Makers of pumps, power tools and small machines need a toggle switch that an operator can find and throw with a gloved finger. It switches two circuits together. Each circuit has one supply and two loads, and one load is always connected. Some users will cross-wire the loads to reverse a motor, so both circuits must open before either closes again. The lever must stay where it is put and must not rest between its two settings.

The switch goes into existing panels from behind and is wired with a screwdriver. It works in dry indoor cabinets with some dust, and is thrown some tens of times a day. It is a mid-priced industrial part: cost matters, but a loose or hot switch comes back. We expect to sell 250,000 a year.

| Need | Target or limit |
|---|---|
| Load | 20 A at 125 V AC; 10 A at 277 V AC; motors to 1.5 hp |
| Insulation, live parts to touchable metal | 1,500 V test |
| Gap at an open contact | at least 3 mm |
| Panel | 12.7 mm hole, up to 5 mm thick |
| Mounting thread | 15/32-32, for stock nuts and boots |
| Anti-turn tooth | 1.6 mm wide, tip 5.2 mm from the hole's centre, in line with the throw |
| Room behind the panel | 40 mm along the throw, 28 mm across, 35 mm deep |
| Lever | at least 14 mm clear of the mounting; tip travel at least 10 mm |
| Force at the tip | 3 to 12 N |
| Hand push against the end stop | 100 N |
| Wires | to 2.5 mm², under No. 6-32 screws |
| Terminal loads | 0.8 N m on a screw, 50 N wire pull, 40 N screwdriver push |
| Tightening on the panel | 2 N m |
| Surroundings | 0 to 65 °C |

The designer's answer:

**1. What decides the design**

Three loads matter most. 20 A must cross moving joints without overheating. A 100 N hand push must end in the panel, not in the contacts. Installers' tools put 0.8 N m on each terminal and 2 N m on the mounting. The finger has only 3 to 12 N to give, and that must also supply the contact pressure.

**2. Two poles side by side**

Each pole needs a moving contact bar about 22 mm long to reach a fixed contact at each end. Set end to end, two bars take 44 mm, and the room is 40 mm. Side by side, 9 mm between centres, they fit a case 18.8 mm wide.

**3. Rocking copper blades, not spring leaves**

A leaf that carries current and also flexes would save pieces. Suppose the case fills the whole 28 mm. Less walls, each pole then has 11 mm, and a 0.3 mm bronze leaf gives 3.3 mm². Bronze has about 15% of copper's conductivity, so the leaf makes some nine times the heat per millimetre of a 4.5 × 1.0 mm copper blade.

I therefore use a stiff, silver-plated copper blade that rocks 18° each way in a brass cradle. The supply enters through the cradle. Level, a blade stands about 2.6 mm clear of both its fixed contacts, so each circuit opens before it closes.

**4. One spring for contact pressure and for holding the lever**

The lever has a stem below its pivot. A plastic actuator slides on the stem, and a spring pushes its two rounded nibs onto the blades.

- Spring: 0.7 mm stainless wire, 6.4 mm outside, five active coils. Rate = 70,000 × 0.7⁴ / (8 × 5.7³ × 5) = 2.27 N/mm. Fitted 5.1 mm short, it gives 11.6 N; at mid-throw, 1.1 mm shorter, about 14 N.
- Contact force: each nib presses with 11.6 / (2 cos 18.5°) = 6.1 N, acting 3.5 mm from the ridge. The contact is at 9.5 mm, so it gets 6.1 × 3.5 / 9.5 = 2.2 N.
- Holding: the blade's arms are bent up 12°. With the blade rocked 18° the shut arm falls 6°, and the lever leans 12.5°, so the nib sits on an 18.5° ramp. Its tangent, 0.33, beats friction up to about 0.3.
- A straight blade rocked as far makes that ramp 30.5°. The finger would then start against 1.8 times the force.

The nib's radius is 0.6 mm, less than the blade's 1.0 mm thickness, so it has no stable rest on a level blade.

**5. Keeping both poles in step**

The actuator's yoke runs between the case's side walls with 0.1 mm a side, so it can twist about 1.6°. That puts the nibs 9 × tan 1.6° = 0.25 mm out of step. A nib must move 2 × 1.6 × sin 18° = 1.0 mm to tip a blade over, so both poles open before either closes.

**6. A lever that stops on the bushing**

The bat lies along a conical mouth in the threaded bushing, so a hard push goes to the panel. Pushed with 100 N at the tip's centre, the bat bends over the lip: 100 × 13.4 mm on a 4.84 mm section gives 120 MPa. That is about the strength of damp glass-filled nylon, so a moulded lever of this size loses. Half-hard brass bar yields at roughly 300 MPa.

A ball under a crimped lip would need no pin, but it could tilt in any direction. A 2.5 mm cross pin keeps the lever in the plane of the throw.

**7. A steel cover that carries the bushing**

Two screws a switch would mean 500,000 screws a year and bosses to take them. A 0.6 mm steel cover with four folded tabs closes the case in the final press stroke, and it earths through the panel. The bushing's foot is swaged into 24 serrations in the cover. At 200 MPa bearing they hold 24 × 0.4 × 0.6 × 5.2 × 200 = 6 N m.

**8. Terminals backed by the floor**

Six 1.0 mm brass terminals lie in seats under the floor, which resist turning. End terminals splay 18° outward. An extruded collar gives 2.0 mm of thread, or 2.5 turns. Ribs under the floor lengthen the surface path between terminals.

The rivets clamp through phenolic, which may relax, and a slack joint would overheat at 20 A. So a conical spring washer, 4.8 × 2.2 × 0.3 mm with a 0.08 mm cone, is let into the floor under each fixed contact and cradle. Riveted flat, it presses with 835,000 × 0.3³ × 0.08 / (0.725 × 4.8²) = 108 N. If the 1.7 mm of floor left under it gives 0.03 mm, about 69 N remains.

**How each piece is made**

- Case: phenolic moulding, because it stays stiff beside hot contacts. It needs draft and no undercuts.
- Actuator: injection-moulded flame-retardant PBT with 30% glass, its guide hole along the pull.
- Cover: DC01 strip, blanked, embossed and folded, then zinc-plated.
- Terminals, cradles and blades: progressive dies. Cradles and blades are silver-plated.
- Lever and bushing: turned brass, nickel-plated. The lever is free-machining C360. The bushing is C260, which bears swaging.
- Hex nut: cold-formed brass. Knurled nut: blanked brass. Centre rivets: cold-headed copper.
- Spring: coiled with closed ends.
- Bought: the ISO 2338 pin, 2.5 × 10; eight bimetal contact rivets faced with silver tin oxide; six No. 6-32 × 3/16 screws; six conical spring washers, pressed to drawing in spring-hard stainless steel.

**Order of assembly**

1. Rivet two domed contacts to each blade.
2. Lay the spring washers in the floor, crown up. Rivet the fixed contacts through it to the end terminals, and the cradles to the centre ones.
3. Grease the cradles and lay in the blades.
4. Swage the bushing into the cover with its keyway in line with the throw.
5. Fit the lever and press in the pin, then add the spring and the greased actuator.
6. Press this head onto the case and fold the tabs.
7. Run in the screws and nuts. Test feel, continuity and insulation.

**Check against the brief**

The model's release waits for three things: the buyer's answer on the lever's balance point, the stress in the bushing's lip, and terminals and a cover that are made stronger or shown to stay tight.

- Load, 20 A and 1.5 hp: to be tested. The narrowest metal is 2.4 mm² beside a terminal's rivet hole and 1.8 mm² in a moving contact's shank. Contacts make and break at the finger's speed, which suits AC only.
- 1,500 V: to be tested. The least air gap is about 3.1 mm, from stem to blade at mid-throw.
- Open gap: met, about 4.9 mm between the contacts and 4.2 mm from cradle to the washer under a fixed contact.
- Panel: met. Nuts, a 5 mm panel and the plain land take 9.9 mm of a 12.2 mm bushing.
- Thread and tooth: met. The keyway is 1.8 mm wide, its floor 4.95 mm from the axis, and 5.07 mm where the lowest panel sits. With the bushing 0.4 mm off centre, away from the tooth, they still overlap by about 0.3 mm.
- Room: met, at 33.6 × 22.2 × 30.8 mm with the hex nut at its lowest, and about 36 × 26 mm along and across with 1.8 mm wires under the screws.
- Lever: met, 16.6 mm clear and 11.1 mm of travel, measured at its very end.
- Tip force: to be tested. Without friction it starts at 11.6 × 16.7 × tan 18.5° / 22.7 = 2.9 N. I estimate 4 to 6 N greased and 11 N dry. Above a friction of 0.3 it would miss.
- Staying put: to be tested. Friction helps to hold the lever at its ends, but above about 0.3 the ramp can't drive it home, and it could rest part-way.
- No rest between settings: missed. A balance point remains, an estimated 0.05 to 0.15° wide greased and up to 1° dry. Friction gives every over-centre lever one, so I ask the buyer: is a rest this narrow acceptable, with all four loads off?
- Both circuits open first: met with free blades, 0.25 mm out of step against 1.0 mm. To be tested for welding, since only the spring pulls a stuck contact open.
- 100 N push: to be tested. The bat is sound, but the bushing's lip is only 0.57 mm thick behind the keyway. It takes about 100 × 22.7 / 9.3 = 240 N there, and its stress must be worked out before release.
- Wires: met on size. A solid 2.5 mm² wire is 1.8 mm thick, and with it in place the 4.8 mm screw still fills the 2.0 mm of thread.
- Terminal loads: to be tested. I expect up to 1.9° of lasting twist after 0.8 N m, and up to 0.08 mm of set in the thin cover after a pull or push. Both mean that metal yields at the brief's own loads. The terminals' 4.6 mm necks and the 0.6 mm cover must be made stronger, unless the rivets and the cover's folded tabs are first shown to stay tight.
- 2 N m on the mounting: to be tested. The serrations should hold 6 N m if the brass fills them, but torque held at the case also passes through its 1.0 mm lips.
- 0 to 65 °C: to be tested. The rivets clamp through phenolic, which may relax. The spring washers can follow it for less than 0.08 mm; beyond that a joint would be slack and overheat at 20 A. They also thin the floor round each rivet from 2.0 to 1.7 mm.
- Dust: to be tested. Nothing is sealed; if dust fouls the contacts or the greased stem, the lever needs a boot and the cover's seam a seal.
- Tens of throws a day: not shown. Wear of the contacts and nibs, and the life of the grease, have to be worked out and run on test.
- 250,000 a year at a middle price: the processes suit the volume; not costed.

design.py (build123d, millimetres) builds the pieces and their assembly, and ends with product, the parts list, where each made piece names the folder of its shop programs. Its other words: bodies: what moves as one, the first standing still; joins: how the copies of a body hold; joints: a tree, each at 0 in the pose drawn; after: joints that move first; holds_by: the pair that keeps a setting, or hand, or load; stops: copies that meet at the end of a range; followers: pushed along until they touch; springs: their two ends; order: each copy with the way it comes from, and how far; show: about six seconds of the product at work; stands: false if it is held, hung or bolted down; mounted: what a wall, door or bench holds; set: formed after fitting; yearly: how many are made in a year; spec: the ratings, loads, sizes and flows of such a product.

FILE: design.py
"""Heavy-duty toggle switch: double pole, on-on, 20 A, with six screw terminals."""
from math import atan2, cos, degrees, radians, sin, sqrt, tan

from build123d import *


# Case
CASE_L, CASE_W, CASE_H = 33.0, 18.8, 18.7
BASE_L, STEP_H = 27.4, 6.0  # the shorter lower part
CORNER_R, EDGE_R, DRAFT = 1.3, 0.4, 0.5
LIP_W, LIP_OUT, LIP_STEP = 1.0, 0.3, 0.5  # the lips that frame the cover
BARRIER_W, BARRIER_H, BARRIER_X = 1.2, 1.4, 4.6
WALL, BASE_WALL, FLOOR, DIVIDER = 1.7, 1.4, 2.8, 2.6
GAP_L, GAP_Z = 18.0, 7.8  # the actuator's way through the dividing wall
SEAT_H, SEAT_PLAY = 0.8, 0.15  # the seats back the terminals up to their bends; the play a side holds for the cover's flaps too
POLE_Y, CONTACT_X, SPLAY = 4.5, 9.6, 18

# Cover
COVER_T, COVER_W = 0.6, 16.5
BOSS_D, BOSS_H, BOSS_SLOPE = 14.6, 0.6, 40
RIB_R, RIB_H, RIB_Y, RIB_END = 1.5, 0.4, 4.5, 14.2
RIB_LEFT, RIB_RIGHT, RIB_TURN = -9.8, 11.6, -0.4  # inner ends of the two rear ribs
TAB_W, TAB_L, TAB_R = 4.4, 2.0, 0.5

# Bushing and nuts: 15/32-32 UNS, for a 12.7 panel hole
THREAD_D, PITCH = 11.9, 25.4 / 32
BUSH_H, BUSH_CHAMFER = 12.2, 0.6
KEYWAY_W, KEYWAY_DEPTH = 1.8, 1.0
KEYWAY_END, KEYWAY_R = 4.0, 8.0  # where the keyway runs out
LAND_H = 0.6  # left unthreaded, so that a whole shoulder seats on the cover
BORE_D, FOOT_D, FOOT_BORE, FOOT_CONE, FOOT_PLAY = 7.0, 9.9, 8.5, 3.2, 0.1
SERRATION_D, SERRATIONS, SWAGE_D, SWAGE_BORE, SWAGE_H = 10.8, 24, 11.6, 9.3, 0.5
HEX_AF, HEX_H, HEX_TURN = 14.3, 2.0, 23
RING_D, RING_H, RING_TEETH, TOOTH_DEPTH = 15.4, 2.3, 36, 0.4

# Lever
THROW, BAT_L, TIP_D, BAT_TAPER = 12.5, 22.7, 6.0, 2.5
PIVOT_H, PIN_D, PIN_L, PIN_SEAT, PIN_HOLE = 3.6, 2.5, 10.0, 2.48, 2.55  # reamed: tight in the bushing, free in the ball
BALL_D, BALL_FLAT, STEM_D, STEM_L, STEM_CHAMFER = 6.9, 2.2, 3.0, 12.8, 0.2

# Spring and actuator
SPRING_D, SPRING_WIRE, SPRING_COILS, SPRING_PRELOAD = 6.4, 0.7, 5, 5.1
YOKE_L, YOKE_W, YOKE_T, YOKE_R, YOKE_LEAD = 8.4, 15.1, 2.2, 0.6, 0.5  # the case's walls guide it within 0.1 a side
HUB_L, HUB_W, HUB_H, GUIDE_D = 5.2, 7.0, 3.4, 3.15  # the hub stays clear of the dividing wall as the contacts wear
SLEEVE_D, SLEEVE_H = 4.85, 5.9  # it carries the guide on up inside the spring
LEG_L, LEG_W, LEG_TAPER = 6.0, 3.2, 10
NIB_R = 0.6  # less than the blade is thick, so that it can't balance on a level blade

# Blades, cradles and contacts
BLADE_L, BLADE_W, BLADE_T, BLADE_CORNER = 22.0, 4.5, 1.0, 1.5
BLADE_R, BLADE_VEE, ROCK = 16.0, 12, 18  # the nib runs down a ramp of 18 to 20 degrees to each end of the throw
EAR_W, NOTCH_W, NOTCH_DEPTH, RIDGE = 1.7, 2.4, 1.1, 0.55
CRADLE_L, CRADLE_W, CRADLE_T, CRADLE_R = 6.0, 5.8, 0.5, 0.4
RIVET_D, RIVET_HEAD, FIXED_HEAD, HEAD_H = 2.0, 3.6, 4.0, 0.8
BUTTON_X, BUTTON_D, BUTTON_HEAD, BUTTON_H, DOME_R = 5.3, 1.5, 3.5, 0.8, 8.0  # BUTTON_X from the end of the bow
TAIL_D, TAIL_H = 1.6, 0.35  # the upset tail, in shank diameters
RIVET_PLAY = 0.2
WASHER_D, WASHER_T, WASHER_PLAY = 4.8, 0.3, 0.1  # spring washers let into the floor, which keep the rivets tight if it relaxes

# Terminals and their screws: No. 6-32 UNC
LUG_T, LUG_R, LUG_DROP, LUG_REACH = 1.0, 1.2, 9.7, 4.5
PAD_W, PAD_H, PAD_CORNER, NECK_W = 7.3, 6.6, 1.1, 4.6
DART_R, DART_DEPTH = 0.7, 0.6
HEEL_L, HEEL_R = 2.4, 1.2  # the riveted end
SCREW_D, SCREW_L, SCREW_Z, COLLAR_H = 3.5, 4.8, 3.6, 1.0
SCREW_HEAD, SCREW_HEAD_H, SCREW_RIM, CROSS_L, CROSS_W, SLOT_DEPTH = 6.1, 2.1, 0.9, 4.6, 0.9, 1.1

# Sizes that follow from those above
RIM_H = CASE_H - COVER_T
PARTING_H = CASE_H - CORNER_R - 0.2
LEDGE_H = STEP_H + LIP_STEP
FLAP_X = CASE_L / 2 - LIP_OUT
FLAP_H = RIM_H - LEDGE_H
TAB_FLAT = TAB_L - TAB_R + radians(90) * (TAB_R + COVER_T / 2)
CASE_Z = LUG_DROP - SEAT_H
GRIP = FLOOR - SEAT_H + LUG_T
FLOOR_Z = CASE_Z + FLOOR
BUSH_Z = CASE_Z + CASE_H + BOSS_H
PIVOT_Z = BUSH_Z + PIVOT_H
HOLE_D = FOOT_D + FOOT_PLAY
FOOT_L = (COVER_T * (0.35 * HOLE_D**2 + 0.65 * SERRATION_D**2) + SWAGE_H * SWAGE_D**2
          - (COVER_T + SWAGE_H) * (FOOT_BORE + SWAGE_BORE) ** 2 / 4) / (FOOT_D**2 - FOOT_BORE**2)  # the same metal before swaging
KEY_X = THREAD_D / 2 - KEYWAY_DEPTH


def sind(a):
    return sin(radians(a))


def cosd(a):
    return cos(radians(a))


def tand(a):
    return tan(radians(a))


def bat_r(height):
    """Radius of the bat at a height above the pivot."""
    return TIP_D / 2 / cosd(BAT_TAPER) - (BAT_L - height) * tand(BAT_TAPER)


def teeth(count, root_d, crest_d):
    """The outline of straight teeth with a flat crest."""
    return [(d / 2 * cosd((k + part) * 360 / count), d / 2 * sind((k + part) * 360 / count))
            for k in range(count) for d, part in ((crest_d, -0.15), (crest_d, 0.15), (root_d, 0.5))]


KNURL = teeth(RING_TEETH, RING_D - 2 * TOOTH_DEPTH, RING_D)
SERRATED_HOLE = teeth(SERRATIONS, HOLE_D, SERRATION_D)

# Where the lever's outline passes from tip to bat, from bat to ball, and from ball to the spring's seat
CROWN = (TIP_D / 2 * cosd(BAT_TAPER), BAT_L - TIP_D / 2 * sind(BAT_TAPER))
NECK = (bat_r(0.8 * BALL_D / 2), sqrt(BALL_D**2 / 4 - bat_r(0.8 * BALL_D / 2) ** 2))
SKIRT = (SPRING_D / 2, -sqrt(BALL_D**2 - SPRING_D**2) / 2)

# The bat lies along the mouth's cone at each end of its throw.
MOUTH_ANGLE = THROW + BAT_TAPER
MOUTH_R = bat_r(0) * cosd(BAT_TAPER) / cosd(MOUTH_ANGLE) + (BUSH_H - PIVOT_H) * tand(MOUTH_ANGLE)
MOUTH_DEPTH = (MOUTH_R - BORE_D / 2) / tand(MOUTH_ANGLE)

HEX_CORNER = HEX_AF / 2 / cosd(30)
HEX_BEVEL = (HEX_CORNER - HEX_AF / 2) * tand(30)
HEX_RIM = [(HEX_AF / 2, 0), (HEX_CORNER, HEX_BEVEL), (HEX_CORNER, HEX_H - HEX_BEVEL), (HEX_AF / 2, HEX_H)]

# The shut arm of a blade falls by SLOPE; its button then lies on the fixed contact.
SLOPE = ROCK - BLADE_VEE
BEND_R = BLADE_R + BLADE_T
CRADLE_H = HEAD_H + DOME_R - BEND_R * cosd(ROCK) + BUTTON_X * sind(SLOPE) - (DOME_R - BUTTON_H - BEND_R) * cosd(SLOPE)
ROCK_Z = FLOOR_Z + CRADLE_H


def nib_reach(swing, slope):
    """From the pivot to the middle of a nib that lies on an arm of that slope."""
    return ((PIVOT_Z - ROCK_Z) * cosd(slope) - BEND_R * cosd(BLADE_VEE) + BLADE_R - NIB_R) / cosd(swing + slope)


NIB_REACH = nib_reach(THROW, SLOPE)
SPRING_L = NIB_REACH - LEG_L - BALL_FLAT
LIFT = NIB_REACH - nib_reach(-THROW, ROCK + BLADE_VEE)  # the most, should a blade stick
# This near the middle the nibs stand over the ridges, and the blades rock with the lever.
CHANGE = degrees(atan2((BLADE_T + NIB_R) * sind(ROCK), PIVOT_Z - ROCK_Z - (BLADE_T + NIB_R) * cosd(ROCK)))

# Rivet holes in the floor; each terminal points along its place's x axis.
CENTRES = [Pos(0, side * POLE_Y) * Rot(Z=side * 90) for side in (-1, 1)]
ENDS = [Pos(end * CONTACT_X, side * POLE_Y) * Rot(Z=90 - end * (90 - side * SPLAY)) for side in (-1, 1) for end in (-1, 1)]
# The undersides of a blade's two arms, at the buttons.
ARMS = [Pos(Z=BEND_R) * Rot(Y=-end * BLADE_VEE) * Pos(end * BUTTON_X, 0, -BEND_R) for end in (-1, 1)]

UP = (Align.CENTER, Align.CENTER, Align.MIN)
DOWN = (Align.CENTER, Align.CENTER, Align.MAX)


def make_case():
    """Origin in the middle of the underside."""
    parting, rim = Plane.XY.offset(PARTING_H), Plane.XY.offset(RIM_H)
    pocket_w = CASE_W / 2 - WALL - DIVIDER / 2
    with BuildPart() as case:
        with BuildSketch(parting):
            Rectangle(BASE_L, CASE_W)
        extrude(amount=-PARTING_H - BARRIER_H, taper=DRAFT)
        with BuildSketch():
            Rectangle(CASE_L, CASE_L)
            Rectangle(CASE_L, BARRIER_W, mode=Mode.SUBTRACT)
            with GridLocations(2 * BARRIER_X, 0, 2, 1):
                Rectangle(BARRIER_W, CASE_L, mode=Mode.SUBTRACT)
        extrude(amount=-BARRIER_H, mode=Mode.SUBTRACT)

        # a seat for each terminal, which keeps it from turning
        with BuildSketch():
            with Locations([place * Pos(-HEEL_L - SEAT_PLAY) for place in CENTRES + ENDS]):
                RectangleRounded(3 * LUG_REACH, NECK_W + 2 * SEAT_PLAY, HEEL_R, align=(Align.MIN, Align.CENTER))
        extrude(amount=SEAT_H, mode=Mode.SUBTRACT)

        # the part that the cover wraps, and a lip on each side of it
        with BuildSketch(parting):
            Rectangle(2 * (FLAP_X - SEAT_PLAY), CASE_W)
        extrude(amount=LEDGE_H - PARTING_H, taper=DRAFT)
        ledge = case.edges(Select.LAST).filter_by(Axis.Y).group_by(Axis.Z)[0].sort_by(Axis.X)
        fillet([ledge[0], ledge[-1]], TAB_R)
        with BuildSketch(parting):
            Rectangle(2 * (FLAP_X - SEAT_PLAY), CASE_W)
        extrude(amount=RIM_H - PARTING_H)
        fillet(case.edges().group_by(Axis.Z)[-1].filter_by(Axis.Y), CORNER_R - COVER_T)
        with BuildSketch(parting) as lips:
            with GridLocations(0, CASE_W - LIP_W, 1, 2):
                Rectangle(CASE_L, LIP_W)
        extrude(amount=STEP_H - PARTING_H, taper=DRAFT)
        extrude(lips.sketch, amount=CASE_H - PARTING_H)
        fillet(case.edges().group_by(Axis.Z)[-1].filter_by(Axis.Y), CORNER_R)
        top = case.edges().group_by(Axis.Z)[-1].filter_by(Axis.X).sort_by(Axis.Y)
        fillet([top[0], top[-1]], EDGE_R)

        # a chamber for each pole
        for length, bottom in ((2 * (FLAP_X - WALL), LEDGE_H + WALL), (BASE_L - 2 * BASE_WALL, FLOOR)):
            with BuildSketch(rim):
                with GridLocations(0, 2 * POLE_Y, 1, 2):
                    RectangleRounded(length, pocket_w, 0.8)
            extrude(amount=bottom - RIM_H, taper=DRAFT, mode=Mode.SUBTRACT)
        with BuildSketch(Plane.XZ):
            with Locations((0, GAP_Z)):
                Trapezoid(GAP_L, RIM_H - GAP_Z, 85, rotation=180, align=(Align.CENTER, Align.MAX))
        extrude(amount=DIVIDER, both=True, mode=Mode.SUBTRACT)
        with Locations(CENTRES + ENDS):
            Cylinder((RIVET_D + RIVET_PLAY) / 2, FLOOR, align=UP, mode=Mode.SUBTRACT)
        with Locations([Pos(Z=FLOOR) * place for place in CENTRES + ENDS]):
            Cylinder(WASHER_D / 2 + WASHER_PLAY, WASHER_T, align=DOWN, mode=Mode.SUBTRACT)
    return case.part


def cover_form(depth, drop):
    """All that lies under the cover's outer face (depth 0) or its inner face (depth COVER_T)."""
    rib_z = COVER_T + RIB_H - RIB_R
    ribs = [((-RIB_END, -RIB_Y), (RIB_END, -RIB_Y)), ((-RIB_END, RIB_Y), (RIB_LEFT, RIB_Y)),
            ((RIB_LEFT, RIB_Y), (RIB_LEFT, RIB_TURN)), ((RIB_RIGHT, RIB_Y), (RIB_END, RIB_Y))]
    boss_r = BOSS_D / 2 - depth * tand(BOSS_SLOPE / 2)
    with BuildPart() as form:
        with Locations((0, 0, COVER_T - depth)):
            Box(2 * (FLAP_X + COVER_T - depth), CASE_L, drop + COVER_T - depth, align=DOWN)
        fillet(form.edges().group_by(Axis.Z)[-1].filter_by(Axis.Y), CORNER_R - depth)
        with Locations((0, 0, COVER_T - depth)):
            Cone(boss_r, boss_r - BOSS_H / tand(BOSS_SLOPE), BOSS_H, align=UP)
        for start, end in ribs:
            run = Vector(end) - Vector(start)
            plane = Plane(Vector(*start, rib_z) + run / 2, x_dir=run, z_dir=(0, 0, 1))
            with BuildSketch(plane):
                SlotCenterToCenter(run.length, 2 * (RIB_R - depth))
                split(bisect_by=Plane.XZ)
            revolve(axis=Axis(plane.origin, run))
    return form.part


def make_cover(folded=True):
    """Origin in the middle of the underside. The tabs leave the press straight and are folded under the case."""
    bend_z = TAB_R - FLAP_H
    drop = -bend_z if folded else TAB_FLAT - bend_z
    outer, inner = cover_form(0, drop), cover_form(COVER_T, drop)
    with BuildPart() as cover:
        add(outer)
        add(inner, mode=Mode.SUBTRACT)
        Box(2 * CASE_L, COVER_W, 2 * CASE_H, mode=Mode.INTERSECT)
        with Locations((0, 0, bend_z)):
            Box(2 * CASE_L, COVER_W - 2 * TAB_W, CASE_H, align=DOWN, mode=Mode.SUBTRACT)
        with BuildSketch():
            Polygon(*SERRATED_HOLE, align=None)
        extrude(amount=BOSS_H + COVER_T, mode=Mode.SUBTRACT)
        if folded:
            with BuildSketch(Plane.XZ.offset(-COVER_W / 2), Plane.XZ.offset(COVER_W / 2 - TAB_W)):
                with Locations((FLAP_X - TAB_R, bend_z)):
                    Circle(TAB_R + COVER_T)
                    Circle(TAB_R, mode=Mode.SUBTRACT)
                    Rectangle(2, 2, align=(Align.MIN, Align.MAX), mode=Mode.INTERSECT)
                with Locations((FLAP_X - TAB_R, -FLAP_H)):
                    Rectangle(TAB_L - TAB_R, COVER_T, align=Align.MAX)
                mirror(about=Plane.YZ)
            extrude(amount=TAB_W)
    return cover.part


def make_bushing(swaged=True):
    """Origin on the shoulder. The foot is turned as a plain tube, then swaged into the cover's serrations and out under them."""
    r, bore = THREAD_D / 2, FOOT_BORE / 2
    with BuildPart() as bushing:
        with BuildSketch(Plane.XZ):
            Polygon((bore, 0), (BORE_D / 2, FOOT_CONE), (BORE_D / 2, BUSH_H - MOUTH_DEPTH), (MOUTH_R, BUSH_H),
                    (r - BUSH_CHAMFER, BUSH_H), (r, BUSH_H - BUSH_CHAMFER), (r, 0), align=None)
        revolve(axis=Axis.Z)
        with BuildSketch(Plane.XZ):
            with Locations((-KEY_X - KEYWAY_R, KEYWAY_END + BUSH_H / 2)):
                SlotCenterToCenter(BUSH_H, 2 * KEYWAY_R, rotation=90)
        extrude(amount=KEYWAY_W / 2, both=True, mode=Mode.SUBTRACT)
        with Locations((0, 0, PIVOT_H)):
            Cylinder(PIN_SEAT / 2, 2 * THREAD_D, rotation=(90, 0, 0), mode=Mode.SUBTRACT)
        if swaged:
            with BuildSketch():
                Polygon(*SERRATED_HOLE, align=None)
            extrude(amount=-COVER_T)
            with Locations((0, 0, -COVER_T)):
                Cylinder(SWAGE_D / 2, SWAGE_H, align=DOWN)
            Cone(SWAGE_BORE / 2, bore, COVER_T + SWAGE_H, align=DOWN, mode=Mode.SUBTRACT)
        else:
            Cylinder(FOOT_D / 2, FOOT_L, align=DOWN)
            Cylinder(bore, FOOT_L, align=DOWN, mode=Mode.SUBTRACT)
    return bushing.part


def make_hex_nut():
    with BuildPart() as nut:
        with BuildSketch(Plane.XZ):
            Polygon((THREAD_D / 2, 0), *HEX_RIM, (THREAD_D / 2, HEX_H), align=None)
        revolve(axis=Axis.Z)
        with BuildSketch():
            RegularPolygon(HEX_CORNER, 6)
        extrude(amount=HEX_H, mode=Mode.INTERSECT)
    return nut.part


def make_knurled_nut():
    with BuildPart() as nut:
        with BuildSketch():
            Polygon(*KNURL, align=None)
            Circle(THREAD_D / 2, mode=Mode.SUBTRACT)
        extrude(amount=RING_H)
    return nut.part


def make_lever():
    """Origin on the pivot."""
    ball, stem = BALL_D / 2, STEM_D / 2
    with BuildPart() as lever:
        with BuildSketch(Plane.XZ):
            with BuildLine():
                Polyline((0, BAT_L + TIP_D / 2), (0, -STEM_L), (stem - STEM_CHAMFER, -STEM_L), (stem, STEM_CHAMFER - STEM_L),
                         (stem, -BALL_FLAT), (SKIRT[0], -BALL_FLAT), SKIRT)
                ThreePointArc(SKIRT, (ball, 0), NECK)
                Line(NECK, CROWN)
                RadiusArc(CROWN, (0, BAT_L + TIP_D / 2), -TIP_D / 2)
            make_face()
        revolve(axis=Axis.Z)
        Cylinder(PIN_HOLE / 2, 2 * BALL_D, rotation=(90, 0, 0), mode=Mode.SUBTRACT)
    return lever.part


def make_pin():
    """Parallel pin, ISO 2338. It is pressed in until both ends lie under the root of the thread."""
    with BuildPart() as pin:
        Cylinder(PIN_D / 2, PIN_L, align=UP)
        chamfer(pin.edges().filter_by(GeomType.CIRCLE), PIN_D / 10)
    return pin.part


def make_spring():
    with BuildPart() as spring:
        Cylinder(SPRING_D / 2, SPRING_L, align=UP)
        Cylinder(SPRING_D / 2 - SPRING_WIRE, SPRING_L, align=UP, mode=Mode.SUBTRACT)
    return spring.part


def make_actuator():
    """Origin on the spring's seat."""
    nib = (NIB_R * cosd(LEG_TAPER), -LEG_L - NIB_R * sind(LEG_TAPER))
    root = NIB_R / cosd(LEG_TAPER) + LEG_L * tand(LEG_TAPER)
    with BuildPart() as actuator:
        with BuildSketch(Plane.XZ.offset(POLE_Y)):
            with BuildLine():
                Polyline((-nib[0], nib[1]), (-root, 0), (root, 0), nib)
                ThreePointArc(nib, (0, -LEG_L - NIB_R), (-nib[0], nib[1]))
            make_face()
        extrude(amount=LEG_W / 2, both=True)
        draft(actuator.faces().filter_by(Axis.Y), Plane.XY.offset(-LEG_L), -1)
        mirror(about=Plane.XZ)
        with BuildSketch():
            RectangleRounded(YOKE_L, YOKE_W, YOKE_R)
        extrude(amount=-YOKE_T, taper=DRAFT)
        with BuildSketch(Plane.XY.offset(-HUB_H)):
            Rectangle(HUB_L, HUB_W)
        extrude(amount=HUB_H, taper=-1)
        underside = actuator.faces().filter_by(Plane.XY).sort_by(Axis.Z)[-2]
        chamfer(underside.outer_wire().edges(), YOKE_LEAD)
        underside = actuator.faces().filter_by(Plane.XY).sort_by(Axis.Z)[-2]
        fillet(underside.inner_wires()[0].edges(), 0.4)
        with BuildSketch():
            Circle(SLEEVE_D / 2)
        extrude(amount=SLEEVE_H, taper=DRAFT)
        Hole(GUIDE_D / 2)
    return actuator.part


def make_blade():
    """Origin on the line that it rocks on. It is bowed in the middle, and its arms are straight."""
    apex = BEND_R - BEND_R / cosd(BLADE_VEE)
    rise = apex + BLADE_L * tand(BLADE_VEE)
    with BuildPart() as blade:
        with BuildSketch(Plane.XZ):
            with BuildLine():
                FilletPolyline((-BLADE_L, rise), (0, apex), (BLADE_L, rise), radius=BEND_R)
                offset(amount=BLADE_T, side=Side.LEFT, kind=Kind.INTERSECTION)
            make_face()
        extrude(amount=CRADLE_W / 2, both=True)
        with BuildSketch():
            RectangleRounded(BLADE_L, BLADE_W, BLADE_CORNER)
            RectangleRounded(EAR_W, CRADLE_W, 0.4)
        extrude(amount=BLADE_L, both=True, mode=Mode.INTERSECT)
        with Locations(ARMS):
            Cylinder((BUTTON_D + RIVET_PLAY) / 2, 3 * BLADE_T, mode=Mode.SUBTRACT)
    return blade.part

def make_cradle():
    """Origin under the rivet hole. The blade's ears rock on the ridge in each notch."""
    top = CRADLE_H + NOTCH_DEPTH
    with BuildPart() as cradle:
        with BuildSketch(Plane.YZ):
            RectangleRounded(CRADLE_W, 2 * top, CRADLE_R + CRADLE_T, align=(Align.CENTER, Align.MIN))
            offset(amount=-CRADLE_T, mode=Mode.SUBTRACT)
        extrude(amount=CRADLE_L / 2, both=True)
        with BuildSketch(Plane.XZ) as cheek:
            Rectangle(CRADLE_L, top, align=(Align.CENTER, Align.MIN))
            Polygon((0, CRADLE_H), (NOTCH_W / 2, CRADLE_H - RIDGE), (NOTCH_W / 2, top), (-NOTCH_W / 2, top),
                    (-NOTCH_W / 2, CRADLE_H - RIDGE), align=None, mode=Mode.SUBTRACT)
            fillet(cheek.vertices().group_by(Axis.Y)[-1], CRADLE_T / 2)
        extrude(amount=CRADLE_W, both=True, mode=Mode.INTERSECT)
        Cylinder((RIVET_D + RIVET_PLAY) / 2, CRADLE_T, align=UP, mode=Mode.SUBTRACT)
    return cradle.part


def rivet(d, head_d, head_h, grip, dome=None, upset=True):
    """Origin under the head. The tail is headed straight and upset after fitting."""
    rim = head_h - (dome - sqrt(dome**2 - head_d**2 / 4) if dome else 0)
    with BuildPart() as piece:
        with BuildSketch(Plane.XZ):
            with BuildLine():
                Polyline((0, head_h), (0, 0), (head_d / 2, 0), (head_d / 2, rim))
                if dome:
                    RadiusArc((head_d / 2, rim), (0, head_h), -dome)
                else:
                    Line((head_d / 2, rim), (0, head_h))
            face = make_face()
            fillet(face.vertices().group_by(Axis.X)[-1].sort_by(Axis.Y)[-1], 0.2)
        revolve(axis=Axis.Z)
        Cylinder(d / 2, grip if upset else grip + TAIL_D**2 * TAIL_H * d, align=DOWN)
        if upset:
            with Locations((0, 0, -grip)):
                Cylinder(TAIL_D * d / 2, TAIL_H * d, align=DOWN)
    return piece.part

def make_fixed_contact():
    """Stock bimetal contact rivet with a flat head."""
    return rivet(RIVET_D, FIXED_HEAD, HEAD_H, GRIP)


def make_moving_contact():
    """Stock bimetal contact rivet with a domed head."""
    return rivet(BUTTON_D, BUTTON_HEAD, BUTTON_H, BLADE_T, DOME_R)


def make_centre_rivet(upset=True):
    return rivet(RIVET_D, RIVET_HEAD, HEAD_H, CRADLE_T + GRIP, upset=upset)


def make_spring_washer():
    """Origin on top. It is a shallow cone, drawn flat as the rivet holds it."""
    with BuildPart() as washer:
        Cylinder(WASHER_D / 2, WASHER_T, align=DOWN)
        Cylinder((RIVET_D + RIVET_PLAY) / 2, WASHER_T, align=DOWN, mode=Mode.SUBTRACT)
    return washer.part


def lug_form(depth):
    """All that lies within a terminal's outer face (depth 0) or its inner face (depth LUG_T)."""
    bend = LUG_R + LUG_T
    with BuildPart() as form:
        with Locations((LUG_REACH - depth, 0, -depth)):
            Box(2 * LUG_REACH, 2 * PAD_W, 2 * LUG_DROP, align=(Align.MAX, Align.CENTER, Align.MAX))
        fillet(form.edges().filter_by(Axis.Y).group_by(Axis.Z)[-1].sort_by(Axis.X)[-1], bend - depth)
        with Locations(Pos(LUG_REACH - bend, 0, -bend) * Rot(Y=-45) * Pos(bend - DART_DEPTH + DART_R)):
            Cylinder(DART_R + depth, LUG_DROP, mode=Mode.SUBTRACT)
    return form.part


def make_terminal():
    """Origin on top of the rivet hole; the pad faces +x. A dart stiffens the bend."""
    outer, inner = lug_form(0), lug_form(LUG_T)
    pad_face = Plane((LUG_REACH - LUG_T, 0, -LUG_DROP), x_dir=(0, 1, 0), z_dir=(1, 0, 0))
    with BuildPart() as terminal:
        add(outer)
        add(inner, mode=Mode.SUBTRACT)
        with BuildSketch():
            with Locations((-HEEL_L, 0)):
                RectangleRounded(3 * LUG_REACH, NECK_W, HEEL_R, align=(Align.MIN, Align.CENTER))
        extrude(amount=PAD_H - LUG_DROP, mode=Mode.INTERSECT)
        with BuildSketch(pad_face) as pad:
            Rectangle(PAD_W, PAD_H, align=(Align.CENTER, Align.MIN))
            chamfer(pad.vertices().group_by(Axis.Y)[0], PAD_CORNER)
            fillet(pad.vertices(), LUG_T / 2)
        extrude(amount=LUG_T)
        with Locations(pad_face * Pos(0, SCREW_Z)):
            Cylinder((SCREW_D + LUG_T) / 2, COLLAR_H, align=DOWN)
            Cylinder(SCREW_D / 2, 3 * COLLAR_H, mode=Mode.SUBTRACT)
        Cylinder((RIVET_D + RIVET_PLAY) / 2, LUG_T, align=DOWN, mode=Mode.SUBTRACT)
    return terminal.part


def make_screw():
    """Origin under the head."""
    r, head = SCREW_D / 2, SCREW_HEAD / 2
    with BuildPart() as screw:
        with BuildSketch(Plane.XZ):
            with BuildLine():
                Polyline((0, SCREW_HEAD_H), (0, -SCREW_L), (r - 0.4, -SCREW_L), (r, 0.4 - SCREW_L), (r, 0), (head, 0), (head, SCREW_RIM))
                TangentArc((0, SCREW_HEAD_H), (head, SCREW_RIM), tangent=(1, 0))
            face = make_face()
            fillet(face.vertices().group_by(Axis.X)[-1].sort_by(Axis.Y)[-1], 0.6)
        revolve(axis=Axis.Z)
        with BuildSketch(Plane.XZ, Plane.YZ):
            Polygon((-0.6, 0.2), (0.6, 0.2), (CROSS_L / 2 + 0.5, SCREW_HEAD_H), (-CROSS_L / 2 - 0.5, SCREW_HEAD_H), align=None)
        extrude(amount=CROSS_W / 2, both=True, mode=Mode.SUBTRACT)
        with Locations((0, 0, 0.2)):
            Cone(0.5, 1.2, SCREW_HEAD_H - 0.2, align=UP, mode=Mode.SUBTRACT)
        with Locations((0, 0, SCREW_HEAD_H)):
            Box(CROSS_W, 2 * SCREW_HEAD, 2 * SLOT_DEPTH, mode=Mode.SUBTRACT)
    return screw.part


PIVOT = Pos(Z=PIVOT_Z) * Rot(Y=-THROW)
SEAT = PIVOT * Pos(Z=-BALL_FLAT - SPRING_L)
ROCKERS = [Pos(0, side * POLE_Y, ROCK_Z) * Rot(Y=ROCK) for side in (-1, 1)]
SCREW_SEAT = Pos(LUG_REACH, 0, SCREW_Z - LUG_DROP) * Rot(Y=90)

if __name__ == "__main__":
    terminal, screw, cradle, blade = make_terminal(), make_screw(), make_cradle(), make_blade()
    fixed_contact, moving_contact, centre_rivet = make_fixed_contact(), make_moving_contact(), make_centre_rivet()
    spring_washer = make_spring_washer()
    assembly = Compound(children=[
        Pos(Z=CASE_Z) * make_case(),  # Case-1
        Pos(Z=CASE_Z + RIM_H) * make_cover(),  # Cover-1
        Pos(Z=BUSH_Z) * make_bushing(),  # Bushing-1
        Pos(Z=BUSH_Z + LAND_H) * Rot(Z=HEX_TURN) * make_hex_nut(),  # Hex nut-1
        Pos(Z=BUSH_Z + LAND_H + HEX_H) * make_knurled_nut(),  # Knurled nut-1
        PIVOT * make_lever(),  # Lever-1
        Pos(0, PIN_L / 2, PIVOT_Z) * Rot(X=90) * make_pin(),  # Pivot pin-1
        SEAT * make_spring(),  # Spring-1
        SEAT * make_actuator(),  # Actuator-1
        *[place * blade for place in ROCKERS],  # Blade
        *[place * arm * Rot(X=180) * moving_contact for place in ROCKERS for arm in ARMS],  # Moving contact
        *[Pos(0, side * POLE_Y, FLOOR_Z) * cradle for side in (-1, 1)],  # Cradle
        *[Pos(Z=FLOOR_Z + CRADLE_T) * place * centre_rivet for place in CENTRES],  # Centre rivet
        *[Pos(Z=FLOOR_Z) * place * fixed_contact for place in ENDS],  # Fixed contact
        *[Pos(Z=FLOOR_Z) * place * spring_washer for place in ENDS + CENTRES],  # Spring washer
        *[Pos(Z=LUG_DROP) * place * terminal for place in ENDS + CENTRES],  # Terminal
        *[Pos(Z=LUG_DROP) * place * SCREW_SEAT * Rot(Z=turn) * screw for place, turn in zip(ENDS + CENTRES, [0] * 4 + [45] * 2)],  # Terminal screw
    ])


def thread(male, d, start, end):
    return [{"male": male, "d": d, "pitch": PITCH, "from": start, "to": end}]


def screwed(name, body, place, start, end):
    """A nut or screw that runs from start to end along its place's z axis, and there leaves its thread."""
    return {"name": name, "type": "screw", "on": "frame", "moves": body, "at": list(place.position), "axis": list(place.z_axis.direction),
            "pitch": PITCH, "range": [360 * start / PITCH, 360 * end / PITCH], "comes_out": True}


RING_RUN = BUSH_H - LAND_H - HEX_H
DOWNWARD = [sind(THROW), 0, -cosd(THROW)]
UPWARD = [-sind(THROW), 0, cosd(THROW)]
product = {
    "name": "Heavy-duty toggle switch, double pole, on-on",
    "yearly": 250000,
    "pieces": {
        "Case": {"folder": "case", "material": "bakelite", "finish": "#2a2729 plastic"},
        "Cover": {"folder": "cover", "material": "steel DC01", "finish": "zinc steel", "set": True},
        "Bushing": {"folder": "bushing", "material": "brass C260", "finish": "nickel", "set": True,
                    "threads": thread(True, THREAD_D, [0, 0, LAND_H], [0, 0, BUSH_H])},
        "Hex nut": {"folder": "hex_nut", "material": "brass C260", "finish": "nickel",
                    "threads": thread(False, THREAD_D, [0, 0, 0], [0, 0, HEX_H])},
        "Knurled nut": {"folder": "knurled_nut", "material": "brass C260", "finish": "nickel",
                        "threads": thread(False, THREAD_D, [0, 0, 0], [0, 0, RING_H])},
        "Lever": {"folder": "lever", "material": "brass C360", "finish": "nickel"},
        "Pivot pin": {"bought": "ISO2338 2.5x10", "material": "stainless steel 303", "finish": "stainless steel"},
        "Spring": {"folder": "spring", "material": "stainless steel 304", "finish": "stainless steel"},
        "Actuator": {"folder": "actuator", "material": "PBT-GF30 V0", "finish": "#e6e0cf plastic"},
        "Blade": {"folder": "blade", "material": "copper", "finish": "silver"},
        "Moving contact": {"bought": "bimetal contact rivet, domed head 3.5 x 0.8, shank 1.5 x 2.3, with 0.4 of AgSnO2 on copper",
                           "material": "copper", "finish": "silver", "grams": 0.1, "set": True},
        "Cradle": {"folder": "cradle", "material": "brass C260", "finish": "silver"},
        "Centre rivet": {"folder": "centre_rivet", "material": "copper", "finish": "copper", "set": True},
        "Fixed contact": {"bought": "bimetal contact rivet, flat head 4 x 0.8, shank 2 x 4.8, with 0.4 of AgSnO2 on copper",
                          "material": "copper", "finish": "silver", "grams": 0.23, "set": True},
        "Spring washer": {"bought": "conical spring washer 4.8 x 2.2 x 0.3, 0.38 high when free, spring-hard",
                          "material": "stainless steel 301", "finish": "stainless steel"},
        "Terminal": {"folder": "terminal", "material": "brass C260", "finish": "brass",
                     "threads": thread(False, SCREW_D, [LUG_REACH, 0, SCREW_Z - LUG_DROP], [LUG_REACH - LUG_T - COLLAR_H, 0, SCREW_Z - LUG_DROP])},
        "Terminal screw": {"bought": "terminal screw No. 6-32 x 3/16 with undersize (No. 5) pan head, slot and cross recess",
                           "material": "brass", "finish": "brass", "grams": 0.7, "threads": thread(True, SCREW_D, [0, 0, 0], [0, 0, -SCREW_L])},
    },
    "bodies": {
        "frame": ["Case-1"],
        "lever": ["Lever-1"],
        "actuator": ["Actuator-1"],
        "front blade": ["Blade-1", "Moving contact-1", "Moving contact-2"],
        "rear blade": ["Blade-2", "Moving contact-3", "Moving contact-4"],
        "knurled nut": ["Knurled nut-1"],
        "hex nut": ["Hex nut-1"],
        **{f"screw {n}": [f"Terminal screw-{n}"] for n in range(1, 7)},
    },
    "joins": [
        ["Bushing-1", "Cover-1", "stake"], ["Pivot pin-1", "Bushing-1", "press"],
        ["Cover-1", "Case-1", "crimp"],
        *[[f"Moving contact-{n}", f"Blade-{(n + 1) // 2}", "stake"] for n in range(1, 5)],
        *[[f"Fixed contact-{n}", f"Terminal-{n}", "stake"] for n in range(1, 5)],
        *[[f"Centre rivet-{n}", f"Terminal-{n + 4}", "stake"] for n in (1, 2)],
    ],
    "joints": [
        {"name": "throw", "type": "hinge", "on": "frame", "moves": "lever", "at": [0, 0, PIVOT_Z], "axis": [0, 1, 0],
         "range": [0, 2 * THROW], "holds_by": ["Actuator-1", "Blade-1"]},
        {"name": "plunge", "type": "slide", "on": "lever", "moves": "actuator", "at": list(SEAT.position), "axis": UPWARD, "range": [0, LIFT]},
        *[{"name": f"{pole} rock", "type": "hinge", "on": "frame", "moves": f"{pole} blade", "at": list(place.position),
           "axis": [0, -1, 0], "range": [0, 2 * ROCK], "after": {"throw": THROW}, "holds_by": ["Actuator-1", f"Blade-{n}"]}
          for n, pole, place in zip((1, 2), ("front", "rear"), ROCKERS)],
        screwed("face nut", "knurled nut", Pos(Z=BUSH_Z), 0, RING_RUN),
        {**screwed("depth nut", "hex nut", Pos(Z=BUSH_Z), 0, BUSH_H - LAND_H), "after": {"face nut": 360 * RING_RUN / PITCH}},
        *[screwed(f"clamp {n}", f"screw {n}", Pos(Z=LUG_DROP) * place * SCREW_SEAT, 0, SCREW_L) for n, place in enumerate(ENDS + CENTRES, 1)],
    ],
    "stops": [
        *[{"joint": "throw", "at": at, "between": ["Lever-1", "Bushing-1"]} for at in (0, 2 * THROW)],
        *[{"joint": f"{pole} rock", "at": at, "between": [f"Moving contact-{n}", f"Fixed contact-{n}"]}
          for pole, at, n in (("front", 2 * ROCK, 1), ("front", 0, 2), ("rear", 2 * ROCK, 3), ("rear", 0, 4))],
    ],
    # The pin, the stem, the nibs and the cradles run in contact grease, which is no piece
    "followers": [{"joint": "plunge", "between": ["Actuator-1", "Blade-1", "Blade-2"], "toward": -1}],
    "springs": [{"copy": "Spring-1", "from": ["lever", list((PIVOT * Pos(Z=-BALL_FLAT)).position)], "to": ["actuator", list(SEAT.position)]}],
    "order": [
        {"put": ["Case-1"]},
        {"put": [f"Terminal-{n}" for n in range(1, 7)], "from": [0, 0, -1], "travel": 10},
        {"put": [f"Spring washer-{n}" for n in range(1, 7)], "from": [0, 0, 1], "travel": 25},
        {"put": [f"Fixed contact-{n}" for n in range(1, 5)], "from": [0, 0, 1], "travel": 25},
        {"put": ["Cradle-1", "Cradle-2"], "from": [0, 0, 1], "travel": 25},
        {"put": ["Centre rivet-1", "Centre rivet-2"], "from": [0, 0, 1], "travel": 25},
        *[step for n in (1, 2) for step in (
            {"group": f"blade {n}", "steps": [
                {"put": [f"Blade-{n}"]},
                {"put": [f"Moving contact-{2 * n - 1}"], "from": [-sind(ROCK + BLADE_VEE), 0, -cosd(ROCK + BLADE_VEE)], "travel": 6},
                {"put": [f"Moving contact-{2 * n}"], "from": [-sind(SLOPE), 0, -cosd(SLOPE)], "travel": 6}]},
            {"put": [f"@blade {n}"], "from": [0, 0, 1], "travel": 25})],
        {"group": "head", "steps": [
            {"put": ["Cover-1"]},
            {"put": ["Bushing-1"], "from": [0, 0, 1], "travel": 10},
            {"put": ["Lever-1"], "path": [[0, 0, 30]]},
            {"put": ["Pivot pin-1"], "from": [0, -1, 0], "travel": 20},
            {"put": ["Spring-1"], "from": DOWNWARD, "travel": 20},
            {"put": ["Actuator-1"], "from": DOWNWARD, "travel": 15}]},
        # Grease keeps the actuator on the stem; the press squeezes the spring and then folds the tabs.
        {"put": ["@head"], "from": [0, 0, 1], "travel": 25},
        *[{"put": [f"Terminal screw-{n}"], "from": list(place.x_axis.direction), "travel": 10} for n, place in enumerate(ENDS + CENTRES, 1)],
        *[{"put": [nut], "path": [[0, 0, BUSH_H], [20 * c for c in UPWARD]]} for nut in ("Hex nut-1", "Knurled nut-1")],
    ],
    # Slow make and break, as AC switches have: the blades rock over as the nibs cross the ridges, and the spring finishes the throw.
    "show": [step for way in (1, -1, 1, -1) for step in (
        {"move": {"throw": THROW - way * CHANGE}, "seconds": 0.8},
        {"move": {"throw": THROW + way * CHANGE, "front rock": ROCK + way * ROCK, "rear rock": ROCK + way * ROCK}, "seconds": 0.3},
        {"move": {"throw": THROW + way * THROW}, "seconds": 0.4})],
    "spec": {
        "volts": 277, "watts": 2770,  # the load that it switches: 10 A at 277 V AC, or 20 A at 125 V AC
        "mates": [["Bushing-1", "15/32-32"]],
        "loads": [
            {"joint": "throw", "newtons": 100},  # a hand against the stop
            {"on": "Terminal-5", "newtons": 50, "way": [0, 0, -1], "at": [0, -POLE_Y - LUG_REACH, SCREW_Z]},  # a pull on a 2.5 mm2 wire
            {"on": "Terminal-6", "newtons": 40, "way": [0, -1, 0], "at": [0, POLE_Y + LUG_REACH, SCREW_Z]},  # a screwdriver's push
            {"joint": "clamp 5", "newton_metres": 0.8},  # a terminal screw drawn tight on its wire
            {"joint": "face nut", "newton_metres": 2},  # the nut drawn tight on the panel
        ],
    },
    # The nuts clamp it in a panel, which earths bushing, lever and cover; the fuse belongs to the machine.
    "stands": False,
    "mounted": ["Bushing-1"],
}
